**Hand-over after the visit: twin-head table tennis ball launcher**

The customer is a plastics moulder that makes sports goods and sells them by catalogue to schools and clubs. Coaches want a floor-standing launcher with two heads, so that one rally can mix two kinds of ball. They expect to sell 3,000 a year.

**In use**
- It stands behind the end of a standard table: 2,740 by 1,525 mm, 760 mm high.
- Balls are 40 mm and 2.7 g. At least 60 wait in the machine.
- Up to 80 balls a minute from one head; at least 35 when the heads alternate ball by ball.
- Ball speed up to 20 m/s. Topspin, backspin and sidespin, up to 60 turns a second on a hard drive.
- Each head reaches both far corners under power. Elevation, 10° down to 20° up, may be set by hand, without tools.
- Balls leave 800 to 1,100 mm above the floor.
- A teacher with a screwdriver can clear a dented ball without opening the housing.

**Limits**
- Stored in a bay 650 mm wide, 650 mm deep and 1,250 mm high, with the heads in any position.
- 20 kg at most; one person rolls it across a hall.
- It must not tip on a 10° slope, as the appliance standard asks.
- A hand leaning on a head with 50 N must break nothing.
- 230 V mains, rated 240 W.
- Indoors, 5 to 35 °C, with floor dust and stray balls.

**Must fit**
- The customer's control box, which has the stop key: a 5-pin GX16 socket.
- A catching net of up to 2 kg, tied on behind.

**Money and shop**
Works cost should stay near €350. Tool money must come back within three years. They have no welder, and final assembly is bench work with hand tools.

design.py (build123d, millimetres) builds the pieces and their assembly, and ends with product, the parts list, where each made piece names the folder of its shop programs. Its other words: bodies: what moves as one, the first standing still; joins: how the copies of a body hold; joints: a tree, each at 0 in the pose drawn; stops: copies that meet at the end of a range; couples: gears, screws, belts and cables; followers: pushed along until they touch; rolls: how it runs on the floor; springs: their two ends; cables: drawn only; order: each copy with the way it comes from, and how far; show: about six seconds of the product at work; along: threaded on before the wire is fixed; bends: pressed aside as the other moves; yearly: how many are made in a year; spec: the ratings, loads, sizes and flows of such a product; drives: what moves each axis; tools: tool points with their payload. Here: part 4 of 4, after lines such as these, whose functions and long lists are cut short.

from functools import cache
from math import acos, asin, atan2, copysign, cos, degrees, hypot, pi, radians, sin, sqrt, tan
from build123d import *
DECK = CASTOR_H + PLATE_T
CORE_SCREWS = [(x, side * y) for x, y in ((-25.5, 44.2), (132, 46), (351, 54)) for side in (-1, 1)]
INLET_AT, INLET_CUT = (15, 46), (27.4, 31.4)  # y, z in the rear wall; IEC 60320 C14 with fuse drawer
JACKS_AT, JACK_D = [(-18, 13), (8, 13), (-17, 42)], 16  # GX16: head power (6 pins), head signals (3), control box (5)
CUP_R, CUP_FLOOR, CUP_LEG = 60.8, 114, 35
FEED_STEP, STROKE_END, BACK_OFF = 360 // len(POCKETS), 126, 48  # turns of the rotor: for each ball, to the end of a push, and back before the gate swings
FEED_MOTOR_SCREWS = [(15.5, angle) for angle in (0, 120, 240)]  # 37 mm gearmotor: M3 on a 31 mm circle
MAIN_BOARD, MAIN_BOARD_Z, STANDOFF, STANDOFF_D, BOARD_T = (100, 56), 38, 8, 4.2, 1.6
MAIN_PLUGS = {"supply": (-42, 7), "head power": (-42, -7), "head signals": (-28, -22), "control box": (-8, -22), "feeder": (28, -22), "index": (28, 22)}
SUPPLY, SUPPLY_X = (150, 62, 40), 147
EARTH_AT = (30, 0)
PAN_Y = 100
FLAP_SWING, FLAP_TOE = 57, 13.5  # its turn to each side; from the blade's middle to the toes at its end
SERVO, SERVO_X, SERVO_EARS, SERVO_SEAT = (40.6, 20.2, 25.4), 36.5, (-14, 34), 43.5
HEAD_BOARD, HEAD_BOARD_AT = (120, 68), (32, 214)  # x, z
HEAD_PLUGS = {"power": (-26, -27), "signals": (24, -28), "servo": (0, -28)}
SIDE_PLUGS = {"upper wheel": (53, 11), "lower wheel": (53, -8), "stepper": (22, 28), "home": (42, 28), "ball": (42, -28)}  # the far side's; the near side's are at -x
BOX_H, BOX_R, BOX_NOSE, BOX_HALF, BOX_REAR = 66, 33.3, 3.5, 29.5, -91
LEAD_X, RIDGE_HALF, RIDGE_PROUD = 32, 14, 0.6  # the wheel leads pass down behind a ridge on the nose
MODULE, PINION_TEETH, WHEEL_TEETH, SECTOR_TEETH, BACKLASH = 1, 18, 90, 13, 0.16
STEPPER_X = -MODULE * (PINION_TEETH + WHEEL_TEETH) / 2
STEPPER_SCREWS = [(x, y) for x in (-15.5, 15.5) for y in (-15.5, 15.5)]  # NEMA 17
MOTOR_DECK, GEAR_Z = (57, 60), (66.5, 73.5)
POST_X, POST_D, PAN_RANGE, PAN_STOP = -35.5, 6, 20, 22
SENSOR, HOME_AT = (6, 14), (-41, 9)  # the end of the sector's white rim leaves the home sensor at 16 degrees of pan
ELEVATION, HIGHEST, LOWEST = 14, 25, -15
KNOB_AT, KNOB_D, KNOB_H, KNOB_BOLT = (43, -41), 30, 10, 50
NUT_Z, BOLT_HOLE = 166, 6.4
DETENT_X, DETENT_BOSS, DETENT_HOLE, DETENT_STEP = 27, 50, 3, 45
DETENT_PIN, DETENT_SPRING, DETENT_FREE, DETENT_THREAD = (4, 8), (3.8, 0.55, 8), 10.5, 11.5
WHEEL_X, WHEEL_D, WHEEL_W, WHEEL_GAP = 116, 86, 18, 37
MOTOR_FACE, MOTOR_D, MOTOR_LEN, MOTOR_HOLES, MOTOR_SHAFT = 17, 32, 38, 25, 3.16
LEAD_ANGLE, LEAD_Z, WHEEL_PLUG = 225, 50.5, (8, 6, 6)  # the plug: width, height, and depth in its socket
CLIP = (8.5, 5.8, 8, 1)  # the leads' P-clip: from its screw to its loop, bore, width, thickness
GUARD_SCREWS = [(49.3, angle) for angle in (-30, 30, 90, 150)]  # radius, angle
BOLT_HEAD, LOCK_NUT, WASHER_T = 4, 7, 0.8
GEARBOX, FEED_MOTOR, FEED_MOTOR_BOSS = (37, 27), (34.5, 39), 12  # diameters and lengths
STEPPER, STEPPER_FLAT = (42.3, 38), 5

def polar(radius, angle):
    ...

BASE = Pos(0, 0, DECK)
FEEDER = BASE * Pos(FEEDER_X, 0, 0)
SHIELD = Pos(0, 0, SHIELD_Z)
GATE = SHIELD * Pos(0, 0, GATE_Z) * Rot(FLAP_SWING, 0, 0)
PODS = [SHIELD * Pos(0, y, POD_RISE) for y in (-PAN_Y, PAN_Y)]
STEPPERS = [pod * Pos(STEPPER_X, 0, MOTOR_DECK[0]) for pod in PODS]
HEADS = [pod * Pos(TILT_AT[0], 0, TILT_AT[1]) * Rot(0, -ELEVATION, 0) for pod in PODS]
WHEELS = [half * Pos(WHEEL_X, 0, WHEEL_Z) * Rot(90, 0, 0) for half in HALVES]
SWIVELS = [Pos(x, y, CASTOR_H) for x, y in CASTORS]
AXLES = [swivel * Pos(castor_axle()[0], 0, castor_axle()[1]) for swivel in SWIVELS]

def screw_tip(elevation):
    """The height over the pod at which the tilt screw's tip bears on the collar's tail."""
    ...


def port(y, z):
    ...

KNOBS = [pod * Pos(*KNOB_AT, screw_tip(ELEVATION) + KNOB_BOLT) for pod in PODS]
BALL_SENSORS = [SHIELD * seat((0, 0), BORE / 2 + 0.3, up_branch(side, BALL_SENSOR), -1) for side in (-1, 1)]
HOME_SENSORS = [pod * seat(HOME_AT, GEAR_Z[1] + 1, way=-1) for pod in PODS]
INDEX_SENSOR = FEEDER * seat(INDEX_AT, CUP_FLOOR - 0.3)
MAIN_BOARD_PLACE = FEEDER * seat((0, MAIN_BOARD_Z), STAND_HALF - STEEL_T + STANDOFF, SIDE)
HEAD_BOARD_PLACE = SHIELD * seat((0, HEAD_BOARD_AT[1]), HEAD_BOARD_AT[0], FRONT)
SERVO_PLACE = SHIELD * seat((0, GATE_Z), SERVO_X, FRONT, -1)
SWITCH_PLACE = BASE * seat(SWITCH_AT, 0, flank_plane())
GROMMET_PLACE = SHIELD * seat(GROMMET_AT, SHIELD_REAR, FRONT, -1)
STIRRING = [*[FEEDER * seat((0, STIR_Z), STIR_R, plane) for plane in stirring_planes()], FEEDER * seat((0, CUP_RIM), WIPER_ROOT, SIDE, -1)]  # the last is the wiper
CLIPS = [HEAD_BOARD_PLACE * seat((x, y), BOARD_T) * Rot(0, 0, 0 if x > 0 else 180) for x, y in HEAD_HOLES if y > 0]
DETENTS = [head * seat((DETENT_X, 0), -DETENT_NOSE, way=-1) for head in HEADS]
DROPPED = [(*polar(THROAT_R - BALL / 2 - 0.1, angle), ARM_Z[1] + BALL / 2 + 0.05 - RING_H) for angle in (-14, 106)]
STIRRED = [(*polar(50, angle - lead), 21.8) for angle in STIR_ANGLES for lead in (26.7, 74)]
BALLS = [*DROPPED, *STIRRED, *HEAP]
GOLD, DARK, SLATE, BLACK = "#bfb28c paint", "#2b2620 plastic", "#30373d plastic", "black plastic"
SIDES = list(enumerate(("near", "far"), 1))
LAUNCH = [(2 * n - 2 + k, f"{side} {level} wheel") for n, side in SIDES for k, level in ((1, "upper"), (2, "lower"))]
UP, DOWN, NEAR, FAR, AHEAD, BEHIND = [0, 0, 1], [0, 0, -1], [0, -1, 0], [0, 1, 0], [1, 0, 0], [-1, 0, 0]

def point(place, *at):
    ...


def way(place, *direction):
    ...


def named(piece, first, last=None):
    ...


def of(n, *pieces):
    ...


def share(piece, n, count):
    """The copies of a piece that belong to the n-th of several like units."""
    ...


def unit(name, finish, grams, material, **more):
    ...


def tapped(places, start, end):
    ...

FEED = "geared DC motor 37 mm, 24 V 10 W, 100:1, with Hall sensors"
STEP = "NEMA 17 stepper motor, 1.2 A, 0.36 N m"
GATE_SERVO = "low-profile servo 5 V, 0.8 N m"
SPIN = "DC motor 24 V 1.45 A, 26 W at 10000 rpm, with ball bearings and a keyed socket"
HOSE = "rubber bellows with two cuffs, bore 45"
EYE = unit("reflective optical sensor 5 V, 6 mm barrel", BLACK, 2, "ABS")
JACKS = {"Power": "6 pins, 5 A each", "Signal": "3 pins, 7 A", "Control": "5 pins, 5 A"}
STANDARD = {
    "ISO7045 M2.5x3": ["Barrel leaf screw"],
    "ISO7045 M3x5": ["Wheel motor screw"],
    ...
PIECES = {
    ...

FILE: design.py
    "Grommet": unit("strain relief grommet for a 6 mm cable", "black rubber", 1, "rubber"),
    "Feed motor": unit(FEED, "zinc steel", 195, "mild steel S235", threads=tapped([polar(*screw) for screw in FEED_MOTOR_SCREWS], 0, -6)),
    "Feed motor shaft": unit(FEED, "steel", 5, "steel C45"),
    "Arm pin": unit("grooved pin ISO 8745 6 x 18", "steel", 4, "free-cutting steel 11SMnPb30"),
    "Bearing spacer": unit("spacer sleeve 8.2 x 12 x 4", "zinc steel", 2, "mild steel S235"),
    "Index sensor": EYE,
    "Ball sensor": EYE,
    "Home sensor": EYE,
    "Gate servo": unit(GATE_SERVO, BLACK, 43, "ABS"),
    "Servo output": unit(GATE_SERVO, "brass", 2, "brass C360"),
    "Pan stepper": unit(STEP, "blackened steel", 276, "mild steel S235", threads=tapped(STEPPER_SCREWS, 0, -4.5)),
    "Stepper shaft": unit(STEP, "steel", 4, "steel C45"),

    "Wheel motor": unit(SPIN, "zinc steel", 105, "mild steel S235", threads=tapped([(side * MOTOR_HOLES / 2, 0) for side in (-1, 1)], MOTOR_FACE, MOTOR_FACE + 5)),
    "Wheel motor shaft": unit(SPIN, "steel", 1.2, "steel C45"),
    "Ball": unit("table tennis ball 40 mm", "white plastic", 2.7, "ABS", prop=True),
    "Wheel plug": unit("latching plug, 2 pins, 5 A, moulded onto its lead with a strain relief", BLACK, 1, "PA6"),
    "Lead clip": unit("nylon P-clip for two 2.8 mm leads", "white plastic", 0.4, "PA6"),
    "Hose": unit(HOSE, "black rubber", 28, "rubber EPDM", flexible=True),
    "Hose cuff": unit(HOSE, "black rubber", 5, "rubber EPDM", flexible=True),
    "Hose tie": unit("cable tie 4.8 x 200, as a hose clamp", BLACK, 1, "PA6", flexible=True),
    **{piece: {"bought": size} for size, pieces in STANDARD.items() for piece in pieces},
}

BODIES = {
    "frame": ["Base plate-1"],
    "rotor": of(1, "Feed motor shaft", "Rotor shaft", "Shaft set screw", "Bearing spacer", "Rotor", "Stirrer", "Rotor washer", "Rotor screw") + named("Inner ring", 1, 2) + named("Stirring spring", 1, 3),
    "flap": of(1, "Flap", "Servo output"),
}
BODIES["rotor"] += named("Ball", len(DROPPED) + 1, len(DROPPED) + len(STIRRED))  # those that the springs push round
# Set screws and motor screws go in with thread locker, which isn't listed
# The rotor's screw has a nylon patch, and goes in dry
JOINS = [[copy, "Feeder stand-1", "press"] for copy in (*named("Standoff", 1, 4), *named("Cup nut", 1, 4), "Anchor nut-2")]
JOINS += [[copy, "Far cheek-1", "press"] for copy in (*named("Cheek nut", 1, 4), "Anchor nut-1")]
JOINS += [[f"Stirring spring-{n}", "Stirrer-1" if n < 4 else "Feeder cup-1", "glue"] for n in range(1, 5)]  # the epoxy keys into the coils
JOINS += [[f"Outer ring-{n}", "Feeder cup-1", "press"] for n in (1, 2)]  # the ribs centre them; shoulders and the rotor's screw hold them along the shaft
JOINS += [
    ["Index sensor-1", "Feeder cup-1", "glue"],
    ["Mains inlet-1", "Core-1", "snap"],
    ["Mains switch-1", "Near cover-1", "snap"],
    ["Grommet-1", "Shield rear-1", "snap"],
]
JOINTS = [
    {"name": "feeder", "type": "hinge", "on": "frame", "moves": "rotor", "at": point(FEEDER, 0, 0, CUP_FLOOR), "axis": DOWN},  # three balls a turn
    {"name": "gate", "type": "hinge", "on": "frame", "moves": "flap", "at": point(GATE), "axis": BEHIND, "range": [0, 2 * FLAP_SWING]},
]
DRIVES = [
    {"joint": "feeder", "by": ["Feed motor-1", "Feed motor shaft-1"], "rated": 1.5, "peak": 2, "speed": 180},
    {"joint": "gate", "by": ["Gate servo-1", "Servo output-1"], "rated": 0.3, "peak": 0.8, "speed": 400},
]
STOPS, COUPLES, FOLLOWERS, SPRINGS = [], [], [], []

for n, (swivel, axle) in enumerate(zip(SWIVELS, AXLES), 1):
    BODIES[f"castor {n}"], BODIES[f"roller {n}"] = of(n, "Castor hood"), of(n, "Castor wheel")
    JOINTS.append({"name": f"swivel {n}", "type": "hinge", "on": "frame", "moves": f"castor {n}", "at": point(swivel, 0, 0, -12), "axis": UP})
    JOINTS.append({"name": f"axle {n}", "type": "hinge", "on": f"castor {n}", "moves": f"roller {n}", "at": point(axle), "axis": FAR})

for (n, side), pod, stepper, head, knob, detent in zip(SIDES, PODS, STEPPERS, HEADS, KNOBS, DETENTS):
    halves = (2 * n - 1, 2 * n)
    BODIES[f"{side} pinion"] = of(n, "Pinion", "Stepper shaft")
    BODIES[f"{side} neck"] = of(n, "Neck", "Sector", "Hose", "Bridge", "Tilt block", "Tilt nut", "Arm pin") + share("Block screw", n, 2) + share("Bridge screw", n, 2)
    BODIES[f"{side} knob"] = of(n, "Tilt screw", "Knob")
    BODIES[f"{side} collar"] = of(n, "Collar", "Hose cuff", "Hose tie", "Block pin", "Roll stop", "Detent screw", "Detent spring") + of(n + 2, "Plain bush", "Flanged bush")
    BODIES[f"{side} detent"] = of(n, "Detent pin")
    BODIES[f"{side} head"] = of(n, "Barrel", "Barrel leaf", "Barrel leaf screw", "Nose ring")
    for k in halves:
        BODIES[f"{side} head"] += of(k, "Head shell", "Shell screw", "Motor plate", "Clamp bolt", "Wheel motor", "Wheel plug", "Wheel cover", "Guard")
        BODIES[f"{side} head"] += share("Wheel motor screw", k, 2) + share("Wheel cover screw", k, 2) + share("Guard screw", k, len(GUARD_SCREWS))
        JOINS += [[f"Motor plate-{k}", f"Barrel-{n}", "clamp"], [*of(k, "Wheel plug", "Wheel motor"), "snap"]]
    # Each bush stands on a shoulder or its flange; at the loose end of its tolerance it floats there, and still bears
    JOINS += [[f"{bush}-{k}", seat_of, "press"] for bush in ("Plain bush", "Flanged bush") for k, seat_of in ((n, f"Stub-{n}"), (n + 2, f"Collar-{n}"))]
    JOINS += [[f"Ball sensor-{n}", "Front fork-1", "glue"], [*of(n, "Home sensor", "Box cap"), "glue"], [*of(n, "Nose ring", "Barrel"), "glue"], [*of(n, "Knob", "Tilt screw"), "glue"]]
    JOINS += [[*of(n, "Sector", "Neck"), "snap"], [*of(n, "Hose", "Neck"), "glue"], [*of(n, "Hose cuff", "Collar"), "press"], [*of(n, "Hose tie", "Hose cuff"), "clamp"]]
    pressed = [("Pinion", "Stepper shaft"), ("Arm pin", "Neck"), ("Block pin", "Collar")]
    JOINS += [[*of(n, *pair), "press"] for pair in pressed]
    turns = [round(360 * (tip - screw_tip(ELEVATION))) for tip in (screw_tip(HIGHEST), NUT_Z + LOCK_NUT + 1)]
    # Each range is the joint's own. Heads that are rolled, or both panned inward, can meet before its end, so each roll is keyed in at the
    # control box, which limits the pans to suit; should they touch, the steppers slip at 8 N or less, which guards and mouths bear
    JOINTS += [
        {"name": f"{side} pan", "type": "hinge", "on": "frame", "moves": f"{side} neck", "at": point(pod, 0, 0, BOX_H / 2), "axis": UP, "range": [-PAN_RANGE, PAN_RANGE]},
        {"name": f"{side} pan rotor", "type": "hinge", "on": "frame", "moves": f"{side} pinion", "at": point(stepper), "axis": UP},
        {"name": f"{side} knob", "type": "screw", "on": f"{side} neck", "moves": f"{side} knob", "at": point(pod, *KNOB_AT, NUT_Z), "axis": UP, "pitch": 1, "range": turns, "comes_out": True},
        {"name": f"{side} tilt", "type": "hinge", "on": f"{side} neck", "moves": f"{side} collar", "at": point(head), "axis": FAR, "range": [ELEVATION - HIGHEST, ELEVATION - LOWEST]},
        {"name": f"{side} roll", "type": "hinge", "on": f"{side} collar", "moves": f"{side} head", "at": point(head, DETENT_X, 0, 0), "axis": way(head, 1, 0, 0), "range": [-90, 90], "holds_by": of(n, "Detent pin", "Barrel")},
        {"name": f"{side} detent", "type": "slide", "on": f"{side} collar", "moves": f"{side} detent", "at": point(detent, 0, 0, 4), "axis": way(detent, 0, 0, 1), "range": [0, 1.2]},
    ]
    DRIVES.append({"joint": f"{side} pan", "by": of(n, "Pan stepper", "Stepper shaft"), "rated": 1, "peak": 1.6, "speed": 100})
    COUPLES.append({"follows": f"{side} pan rotor", "drive": f"{side} pan", "ratio": -WHEEL_TEETH / PINION_TEETH, "between": of(n, "Pinion", "Sector")})
    FOLLOWERS += [{"joint": f"{side} tilt", "between": of(n, "Collar", "Tilt screw"), "toward": 1}, {"joint": f"{side} detent", "between": of(n, "Detent pin", "Barrel"), "toward": -1}]
    STOPS += [{"joint": f"{side} roll", "at": end, "between": of(n, "Barrel", "Roll stop")} for end in (-90, 90)]
    STOPS.append({"joint": f"{side} tilt", "at": ELEVATION - LOWEST, "between": of(n, "Collar", "Tilt block")})
    SPRINGS.append({"copy": f"Detent spring-{n}", "from": [f"{side} detent", point(detent, 0, 0, DETENT_PIN[1])], "to": [f"{side} collar", point(detent, 0, 0, DETENT_PIN[1] + DETENT_SPRING[2])]})

for (k, name), wheel in zip(LAUNCH, WHEELS):
    BODIES[name] = of(k, "Wheel motor shaft", "Arbor", "Arbor screw", "Wheel hub", "Tyre")
    JOINS += [[*of(k, "Wheel hub", "Arbor"), "press"], [*of(k, "Tyre", "Wheel hub"), "overmould"]]
    JOINTS.append({"name": name, "type": "hinge", "on": f"{name.split()[0]} head", "moves": name, "at": point(wheel, 0, 0, MOTOR_FACE), "axis": way(wheel, 0, 0, 1)})
    DRIVES.append({"joint": name, "by": of(k, "Wheel motor", "Wheel motor shaft"), "rated": 0.025, "peak": 0.08, "speed": 60000})


def put(what, direction=None, travel=40, **more):
    step = {"put": [what] if isinstance(what, str) else what, **more}
    return {**step, "from": direction, "travel": travel} if direction else step


def group(name, steps, direction, travel):
    return [{"group": name, "steps": steps}, put(f"@{name}", direction, travel)]


def base_order():
    rearward = way(port(0, 0), 0, 0, 1)
    steps = [put("Base plate-1")]
    steps += [put(of(n, "Castor stem", "Castor hood", "Castor wheel"), DOWN, 20) for n in range(1, 5)]
    steps += [put("Power supply-1", UP), put(named("Supply screw", 1, 4), DOWN, 20), put("Earth lug-1", UP), put("Earth screw-1", UP, 20)]
    stand = [put("Feeder stand-1"), put(named("Standoff", 1, 4), FAR, 12), put(named("Cup nut", 1, 4), DOWN, 8), put("Anchor nut-2", NEAR, 8)]
    stand += [put(of(1, "Feed motor", "Feed motor shaft"), DOWN, 80), put(named("Feed motor screw", 1, 3), UP, 15)]
    steps += group("stand", [*stand, put("Rotor shaft-1", UP, 20), put("Shaft set screw-1", AHEAD, 10)], UP, 30)
    steps += [put(named("Stand screw", 1, 4), UP, 20), put("Main board-1", NEAR, 20), put(named("Main board screw", 1, 4), NEAR, 15)]
    cup = [put("Feeder cup-1"), put(of(1, "Outer ring", "Inner ring"), DOWN, 30), put("Bearing spacer-1", UP, 65), put(of(2, "Outer ring", "Inner ring"), UP, 60), put("Index sensor-1", DOWN), put("Stirring spring-4", NEAR, 55)]
    steps += group("cup", cup, UP, 100)
    steps += [put(named("Cup screw", 1, 4), UP, 100)]
    column = [put("Far duct-1"), put("Column-1", NEAR), put("Near duct-1", NEAR), put(named("Duct bolt", 1, 4), NEAR), put(named("Duct nut", 1, 4), FAR, 25)]
    column += group("far cheek", [put("Far cheek-1"), put(named("Cheek nut", 1, 4), FAR, 8), put("Anchor nut-1", NEAR, 8)], FAR, 40)
    column += [put("Near cheek-1", NEAR), put(named("Cheek bolt", 1, 4), NEAR, 70)]
    steps += [*group("column", column, UP, 170), put(named("Cheek screw", 1, 4), UP, 20)]
    core = [put("Core-1"), put("Column socket-1", UP, 30), put(named("Socket screw", 1, 2), DOWN, 20)]
    core += [put([f"{use} socket-1" for use in JACKS], rearward, 20), put(named("Socket nut", 1, 3), path=[way(port(0, 0), 0, 0, -12), [0, 0, -90]])]
    steps += [*group("core", core, UP, 470), put(named("Core screw", 1, len(CORE_SCREWS)), UP, 20), put("Mains inlet-1", rearward, 35), put(of(1, "Power plug", "Signal plug", "Dust cap"), rearward, 15)]
    steps += [put("Far cover-1", FAR, 140), put(named("Anchor screw", 1, 2), FAR, 70)]
    steps += group("near cover", [put("Near cover-1"), put("Mains switch-1", way(SWITCH_PLACE, 0, 0, 1), 25)], NEAR, 90)
    steps += [put(named("Cover screw", 1, 4), FAR, 120), put("Bowl-1", UP, 40), put(named("Bowl screw", 1, 3), UP, 140)]
    steps += [put("Rotor-1", UP, 220), put("Stripper-1", UP, 170), put(named("Stripper screw", 1, 2), UP, 180)]
    stirrer = [put("Stirrer-1"), *[put(f"Stirring spring-{n}", way(place, 0, 0, 1), 15) for n, place in enumerate(STIRRING[:3], 1)]]
    return steps + [*group("stirrer", stirrer, UP, 170), put("Rotor washer-1", UP, 70), put("Rotor screw-1", UP, 80)]


def pod_order(n):
    """The leads go through the big openings of cap and box, plugs and all, and are laid into their slots before neck and stub fill them."""
    neck = [put(f"Neck-{n}"), *group(f"cap {n}", [put(f"Box cap-{n}"), put(f"Home sensor-{n}", DOWN, 30)], DOWN, 110), put(f"Sector-{n}", DOWN, 75)]
    steps = [put(f"Stub-{n}"), put(f"Plain bush-{n}", UP, 70), put(f"Flanged bush-{n}", UP, 20), put(of(n, "Pan stepper", "Stepper shaft"), DOWN, 30)]
    steps += [put(share("Stepper screw", n, 4), UP, 15), put(f"Pinion-{n}", UP, 20), *group(f"neck {n}", neck, UP, 85)]
    return steps + [put(f"Drive box-{n}", DOWN, 140), put(share("Cap screw", n, 2), DOWN, 100)]


def shield_order():
    steps = [put("Rear fork-1", BEHIND, 60), put("Flap-1", AHEAD, 40)]
    for n, _ in SIDES:
        steps += group(f"pod {n}", pod_order(n), AHEAD, 60)
    front = [put("Front fork-1"), put(named("Fork leaf", 1, 2), AHEAD, 20), put(named("Fork leaf screw", 1, 2), AHEAD, 15), put(named("Ball sensor", 1, 2), AHEAD, 20)]
    steps += [*group("front fork", front, AHEAD, 50), put("Carrier-1", BEHIND, 20), put(named("Fork bolt", 1, 8), AHEAD, 55)]
    steps += [put(of(1, "Gate servo", "Servo output"), AHEAD, 20), put(named("Servo screw", 1, 2), AHEAD, 25), put("Head board-1", AHEAD, 20)]
    steps += [put(named("Lead clip", 1, 2), AHEAD, 20), put(named("Head board screw", 1, 4), AHEAD, 20)]
    steps += group("shield rear", [put("Shield rear-1"), put("Grommet-1", BEHIND, 12)], BEHIND, 80)
    return steps + [put("Shield front-1", AHEAD, 70), put(named("Shield screw", 1, 5), BEHIND, 95), put("Net bracket-1", BEHIND, 20), put(named("Bracket screw", 1, 2), BEHIND, 20)]


def half_order(k):
    """A motor plate with its motor and wheel."""
    outward, inward = way(WHEELS[k - 1], 0, 0, 1), way(WHEELS[k - 1], 0, 0, -1)
    steps = [put(f"Motor plate-{k}"), put(of(k, "Wheel motor", "Wheel motor shaft"), outward, 20), put(share("Wheel motor screw", k, 2), inward, 10)]
    wheel = [put(f"Wheel hub-{k}"), put(f"Tyre-{k}", inward, 25), put(f"Arbor-{k}", outward, 20)]  # the tyre is moulded on
    return steps + [*group(f"wheel {k}", wheel, inward, 30), put(f"Arbor screw-{k}", way(WHEELS[k - 1], 1, 0, 0), 45)]


def head_order(n):
    head, upper, lower = HEADS[n - 1], 2 * n - 1, 2 * n
    ahead, up, down = way(head, 1, 0, 0), way(head, 0, 0, 1), way(head, 0, 0, -1)
    collar = [put(f"Collar-{n}"), put(f"Plain bush-{n + 2}", ahead, 50), put(f"Flanged bush-{n + 2}", ahead, 15), put(f"Block pin-{n}", NEAR, 25)]
    steps = [put(of(n, "Hose", "Hose cuff"), UP, 20), *group(f"collar {n}", collar, ahead, 60), put(f"Hose tie-{n}", in_place="tied"), put(f"Arm pin-{n}", FAR, 25)]
    block = [put(f"Tilt block-{n}"), put(f"Tilt nut-{n}", FAR, 25), put(f"Bridge-{n}", FAR, 20), put(share("Block screw", n, 2), FAR, 20)]
    block += group(f"knob {n}", [put(f"Knob-{n}"), put(f"Tilt screw-{n}", DOWN, 15)], UP, 45)
    steps += [*group(f"block {n}", block, NEAR, 25), put(share("Bridge screw", n, 2), UP, 20)]
    barrel = [put(f"Barrel-{n}"), put(f"Barrel leaf-{n}", path=[way(head, 0, 0, 0.7), way(head, -5, 0, 2.7), way(head, 0, 0, 15)]), put(f"Barrel leaf screw-{n}", up, 10), put(f"Nose ring-{n}", ahead, 15)]
    for k, side in ((upper, NEAR), (lower, FAR)):
        barrel += group(f"half {k}", half_order(k), side, 60)
    for piece, travel in (("Clamp bolt", 30), ("Head shell", 60), ("Shell screw", 45)):
        barrel += [put(f"{piece}-{upper}", NEAR, travel), put(f"{piece}-{lower}", FAR, travel)]
    for k, side, other in ((upper, NEAR, FAR), (lower, FAR, NEAR)):
        barrel += [put(f"Wheel cover-{k}", side, 50), put(share("Wheel cover screw", k, 2), side, 50), put(f"Guard-{k}", other, 40), put(share("Guard screw", k, len(GUARD_SCREWS)), side, 20)]
    steps += [*group(f"head {n}", barrel, ahead, 50), put(f"Roll stop-{n}", up, 20)]
    steps += [put(f"Detent pin-{n}", down, 30), put(f"Detent spring-{n}", down, 22), put(f"Detent screw-{n}", down, 14)]
    return steps + [put(f"Wheel plug-{k}", path=[way(WHEELS[k - 1], *polar(15, LEAD_ANGLE), 0), way(WHEELS[k - 1], 0, 0, 20), [0, 0, 220]]) for k in (upper, lower)]


def serve(seconds, **moves):
    return {"move": {name.replace("_", " "): value for name, value in moves.items()}, "seconds": seconds}


SHOW = [
    serve(1, feeder=STROKE_END, near_pan=-18, far_pan=-12),
    serve(0.3, feeder=STROKE_END - BACK_OFF),
    serve(0.3, gate=2 * FLAP_SWING),
    serve(1.2, feeder=STROKE_END + FEED_STEP, near_pan=0, far_pan=18),
    serve(0.3, feeder=STROKE_END + FEED_STEP - BACK_OFF),
    serve(1.2, gate=0, near_knob=2160, far_knob=-1080, near_pan=14),
    serve(1.2, feeder=360, near_roll=-45, far_roll=45, near_pan=-10, far_pan=8),
    serve(1.2, feeder=480, near_roll=0, far_roll=0, near_pan=0, far_pan=0),
]
for n, stretch in enumerate(SHOW, 1):
    stretch["move"].update({name: round(1200 * sum(past["seconds"] for past in SHOW[:n])) for _, name in LAUNCH})


def run(place, *points, body="frame"):
    return [(body, point(place, *at)) for at in points]


def cable(d, finish, *runs):
    """A cable through the points of its runs; at each it heads from the last toward the next."""
    stations = [station for part in runs for station in part]
    through = []
    for n, (body, at) in enumerate(stations):
        before, after = (Vector(stations[k][1]) for k in (max(n - 1, 0), min(n + 1, len(stations) - 1)))
        heading = sum((leg.normalized() for leg in (Vector(at) - before, after - Vector(at)) if leg.length), Vector()).normalized()
        through.append([body, at, [round(v, 3) for v in heading]])
    return {"d": d, "finish": finish, "through": through}


def into(board, at):
    """The last stretch of a lead, down into its plug on a board."""
    return run(board, (*at, 13), (*at, BOARD_T))


def on_side(n, *points):
    """Points of the far side, mirrored for the near one."""
    return [(x, y if n == 2 else -y, *z) for x, y, *z in points]


# Rails
#   230 V 1.2 A: fused inlet, rocker switch in the live core, supply; the earth goes to its own screw in the plate and on to the supply.
#   24 V 10 A: supply to main board, 10 A fuse. All drives at their rated load take 7.9 A, and at their limits 9.4 A.
#     The stop key of the control box lies in the coil circuit of the two-pole relay K1, 8 A a pole.
#     VW, the wheels alone, 5.8 A: when K1 drops it lays them on a 1.8 ohm resistor, which halves their speed every 1.6 s.
#     VM, all other drives, 1.9 A: it dies at once, for the wheels can't feed it, and the main controller sees that.
#   5 V 1 A on the main board: controller, index sensor, the feed motor's Hall sensors, control box.
#   5 V 2 A on the head board, from VM: controller, servo, four sensors.
# Drives and inputs
#   Feed motor, 0.7 A, limited to 1 A, which is 2 N m; if its Hall sensors stop, it backs off and starts again. DRV8871 on the main board, six-core lead.
#   Index sensor: main board, three-core lead.
#   Control box with the stop key: a unit of its own, at the third round socket.
#   Head board: two round plugs that can't be swapped, and the outside cable. VW has two pins and 1 mm2, VM one pin, ground three; and a serial link.
#   Wheel motors, 1.45 A each (35 W in, 26 W out) and 4.3 A at their peak: four MOSFETs on the head board, 10 A plugs, two-core leads.
#     The controller reads each one's shunt through an amplifier, starts them in turn, holds all four to 7 A and shuts off one that stalls; a PTC fuse backs that up.
#     Each lead has a latching plug at the motor and a clip at the board; a loop before the clip pays out 60 mm when a head is first rolled.
#   Pan steppers, 1.2 A a phase, 0.35 A from VM: two A4988 on the head board, four-core leads.
#   Gate servo, two home sensors, two ball sensors: head board, three-core leads.
LEAD, INLET = "black rubber", port(*INLET_AT)
MAINS_END, OUTPUT_END, TERMINAL_Z = SUPPLY_X - SUPPLY[0] / 2 + 4.5, SUPPLY_X + SUPPLY[0] / 2 - 4.5, 18
CABLES = [
    cable(2.4, "brown plastic", run(INLET, (7, 3, -27), (7, 4, -33)), run(BASE, (-8, -1, 58), (-20, -15, 73), (-27, -28, 85), (-15, -34, 104), (2, -32.5, 126)), run(SWITCH_PLACE, (-3.5, 0, -17.1))),
    cable(2.4, "brown plastic", run(SWITCH_PLACE, (3.5, 0, -17.1)), run(BASE, (19, -32.5, 127), (45, -35, 96), (70, -33, 64), (MAINS_END, -14, 44), (MAINS_END, -10, TERMINAL_Z))),
    cable(2.4, "blue plastic", run(INLET, (-7, 3, -27), (-7, 3, -36)), run(BASE, (30, 12, 40), (64, 2, 36), (MAINS_END, 0, TERMINAL_Z))),
    cable(2.4, "green plastic", run(INLET, (0, 7, -27), (0, 7, -36)), run(BASE, (3, 9, 32), (EARTH_AT[0] - 14, EARTH_AT[1], 4), (EARTH_AT[0] - 7, EARTH_AT[1], 1.9))),
    cable(2.4, "green plastic", run(BASE, (EARTH_AT[0] + 7, EARTH_AT[1], 1.9), (EARTH_AT[0] + 14, EARTH_AT[1], 4), (56, 10, 24), (68, 10, 30), (MAINS_END, 10, TERMINAL_Z))),
    cable(4, "red plastic", run(BASE, (OUTPUT_END, -8, TERMINAL_Z), (OUTPUT_END, -9, 38), (205, -22, 49), (190, -42, 48), (195, -62, 46)), into(MAIN_BOARD_PLACE, MAIN_PLUGS["supply"])),
    cable(3.5, LEAD, run(FEEDER, (FEED_MOTOR[0] / 2, 0, 10), (44, -6, 10), (63, -32, 10), (62, -56, 11), (50, -71, 13), (36, -74, 15)), into(MAIN_BOARD_PLACE, MAIN_PLUGS["feeder"])),
    cable(2, LEAD, run(INDEX_SENSOR, (0, 0, -SENSOR[1]), (0, 0, -SENSOR[1] - 8)), run(FEEDER, (16, 30, 82), (22, -20, 80), (24, -56, 76), (27, -67, 67)), into(MAIN_BOARD_PLACE, MAIN_PLUGS["index"])),
]
for at, plug, z, round_end in zip(JACKS_AT, ("head power", "head signals", "control box"), (16, 27, 34), ((198, -64, 28), (204, -70, 20), (214, -74, 26))):
    lane = [(-26, -24, (at[1] + z) / 2), (-16, -34.3, z + 2), (20, -34.3, z), (140, -34.3, z), (156, -34.3, z), (180, -44, z), round_end]
    CABLES.append(cable(4, LEAD, run(port(*at), (0, 0, -8), (0, 0, -13)), run(BASE, *lane), into(MAIN_BOARD_PLACE, MAIN_PLUGS[plug])))

SPLICE = (-130, -28, 57)
CABLES += [cable(4.5, LEAD, run(Pos(), SPLICE, (-112, at[0] / 2 - 14, DECK - 5)), run(port(*at), (0, -5, 48), (0, 0, 35))) for at in JACKS_AT[:2]]
FORK_OF_LEADS = (44, -22, 160)
CABLES += [
    cable(6, LEAD, run(Pos(), SPLICE, (-114, -30, 112), (-98, -30, 210), (-88, -30, 345), (-63, -30, 445), (-58, -36, 512)), run(GROMMET_PLACE, (0, 0, 8), (0, 0, -8)), run(SHIELD, (0, -52, 62), (36, -42, 100), FORK_OF_LEADS)),
    cable(4, LEAD, run(SHIELD, FORK_OF_LEADS, (48, -25, 177)), into(HEAD_BOARD_PLACE, HEAD_PLUGS["power"])),
    cable(3, LEAD, run(SHIELD, FORK_OF_LEADS, (55, -8, 174), (54, 14, 180)), into(HEAD_BOARD_PLACE, HEAD_PLUGS["signals"])),
    cable(3, LEAD, run(SERVO_PLACE, (0, sum(SERVO_EARS) / 2 + SERVO[0] / 2, -18), (3, 40, -18)), run(SHIELD, (53, 16, 66), (52, 25, 84), (51, 21, 130), (49, 6, 168)), into(HEAD_BOARD_PLACE, HEAD_PLUGS["servo"])),
]
for (n, side), pod, head, eye, home in zip(SIDES, PODS, HEADS, BALL_SENSORS, HOME_SENSORS):
    plug = {name: (x if n == 2 else -x, y) for name, (x, y) in SIDE_PLUGS.items()}
    CABLES.append(cable(2, LEAD, run(eye, (0, 0, -SENSOR[1]), (0, 0, -SENSOR[1] - 6)), run(SHIELD, *on_side(n, (50, 41, 160), (51, 42, 176))), into(HEAD_BOARD_PLACE, plug["ball"])))
    stepper_lead = run(pod, (STEPPER_X, 0, MOTOR_DECK[0] - STEPPER[1]), (-48, 0, 11), *on_side(n, (-34, -2, 5), (-30, -2, -10)))
    home_lead = run(home, (0, 0, -SENSOR[1])) + run(pod, *[(HOME_AT[0] - back, HOME_AT[1], 92.5) for back in (4, 12)], *on_side(n, (-64, 16, 86), (-66, 25.6, 62), (-65.5, 24.4, 54), (-64, 23.6, 40), (-62, 23.6, 22), (-42, 8, 8), (-32, 2, 1), (-31, 2, -10)))
    for d, lead, name, lift in ((3, stepper_lead, "stepper", 0), (2, home_lead, "home", 3)):
        y = abs(plug[name][0])
        inside = on_side(n, (-29.5, PAN_Y - 1.5 + lift, 275), (-26.5, 80, 268 + lift), (-12, 46, 268 + lift), (14, y + 2, 266), (40, y, 256))
        CABLES.append(cable(d, LEAD, lead, run(SHIELD, *inside), into(HEAD_BOARD_PLACE, plug[name])))
    for k, level, s in ((2 * n - 1, "upper", -1), (2 * n, "lower", 1)):
        x, y = polar(1, LEAD_ANGLE)
        from_motor = run(WHEELS[k - 1], *[(r * x, r * y, LEAD_Z) for r in (MOTOR_D / 2 + 12, MOTOR_D / 2 + 18)], body=f"{side} head")
        over_shell = run(head, *([(78, -43, 18), (68, -41, -8), (54, -30, -34)] if s < 0 else [(72, 44, -36), (52, 32, -44), (32, 24, -46)]), body=f"{side} head")
        loop = run(head, (20, 15 * s, -45), body=f"{side} collar") + run(pod, (62, 6 * s, 103), (40, 2.2 * s, 101), *[(LEAD_X, 2.2 * s, z) for z in (88, 60, 30, 0, -22)])
        plug_z, lane = HEAD_BOARD_AT[1] + SIDE_PLUGS[f"{level} wheel"][1], 41 - 3 * s
        inside = run(SHIELD, *on_side(n, (35, PAN_Y + 2.2 * s, 258), (lane, PAN_Y, 215), (lane, 84, 194), (lane, 69, 212)))
        clipped = run(CLIPS[n - 1], *[(CLIP[0], along if n == 2 else -along, CLIP[1] / 2 + CLIP[3] - 1.45 * s) for along in (-6, 6)])
        over_clip = run(SHIELD, *on_side(n, (43, 61 + 1.5 * s, 257), (49, 56 + 2.5 * s, 249), (51, 54 + 3 * s, plug_z + 12)))
        CABLES.append(cable(2.8, LEAD, from_motor, over_shell, loop, inside, clipped, over_clip, into(HEAD_BOARD_PLACE, plug[f"{level} wheel"])))

# The bellows folds as the collar tilts
BENDS = [of(n, "Hose", piece) for n, _ in SIDES for piece in ("Collar", "Hose cuff", "Hose tie")]

product = {
    "name": "Twin-head table tennis robot",
    "yearly": 3000,
    "pieces": PIECES,
    "bodies": BODIES,
    "joins": JOINS,
    "joints": JOINTS,
    "stops": STOPS,
    "couples": COUPLES,
    "followers": FOLLOWERS,
    "springs": SPRINGS,
    "bends": BENDS,
    "rolls": {"along": AHEAD, "wheels": [[f"axle {n}", f"Castor wheel-{n}"] for n in range(1, 5)]},
    "drives": DRIVES,
    "tools": [{"on": f"Barrel-{n}", "at": point(head, WHEEL_X, 0, 0), "payload_kg": 0.0027} for (n, _), head in zip(SIDES, HEADS)],
    "cables": CABLES,
    "order": [*base_order(), *shield_order(), *head_order(1), *head_order(2), *[put(ball, UP, 140) for ball in named("Ball", 1, len(BALLS))]],
    "show": SHOW,
    "spec": {"grams": 17900, "volts": 230, "watts": 240},
}
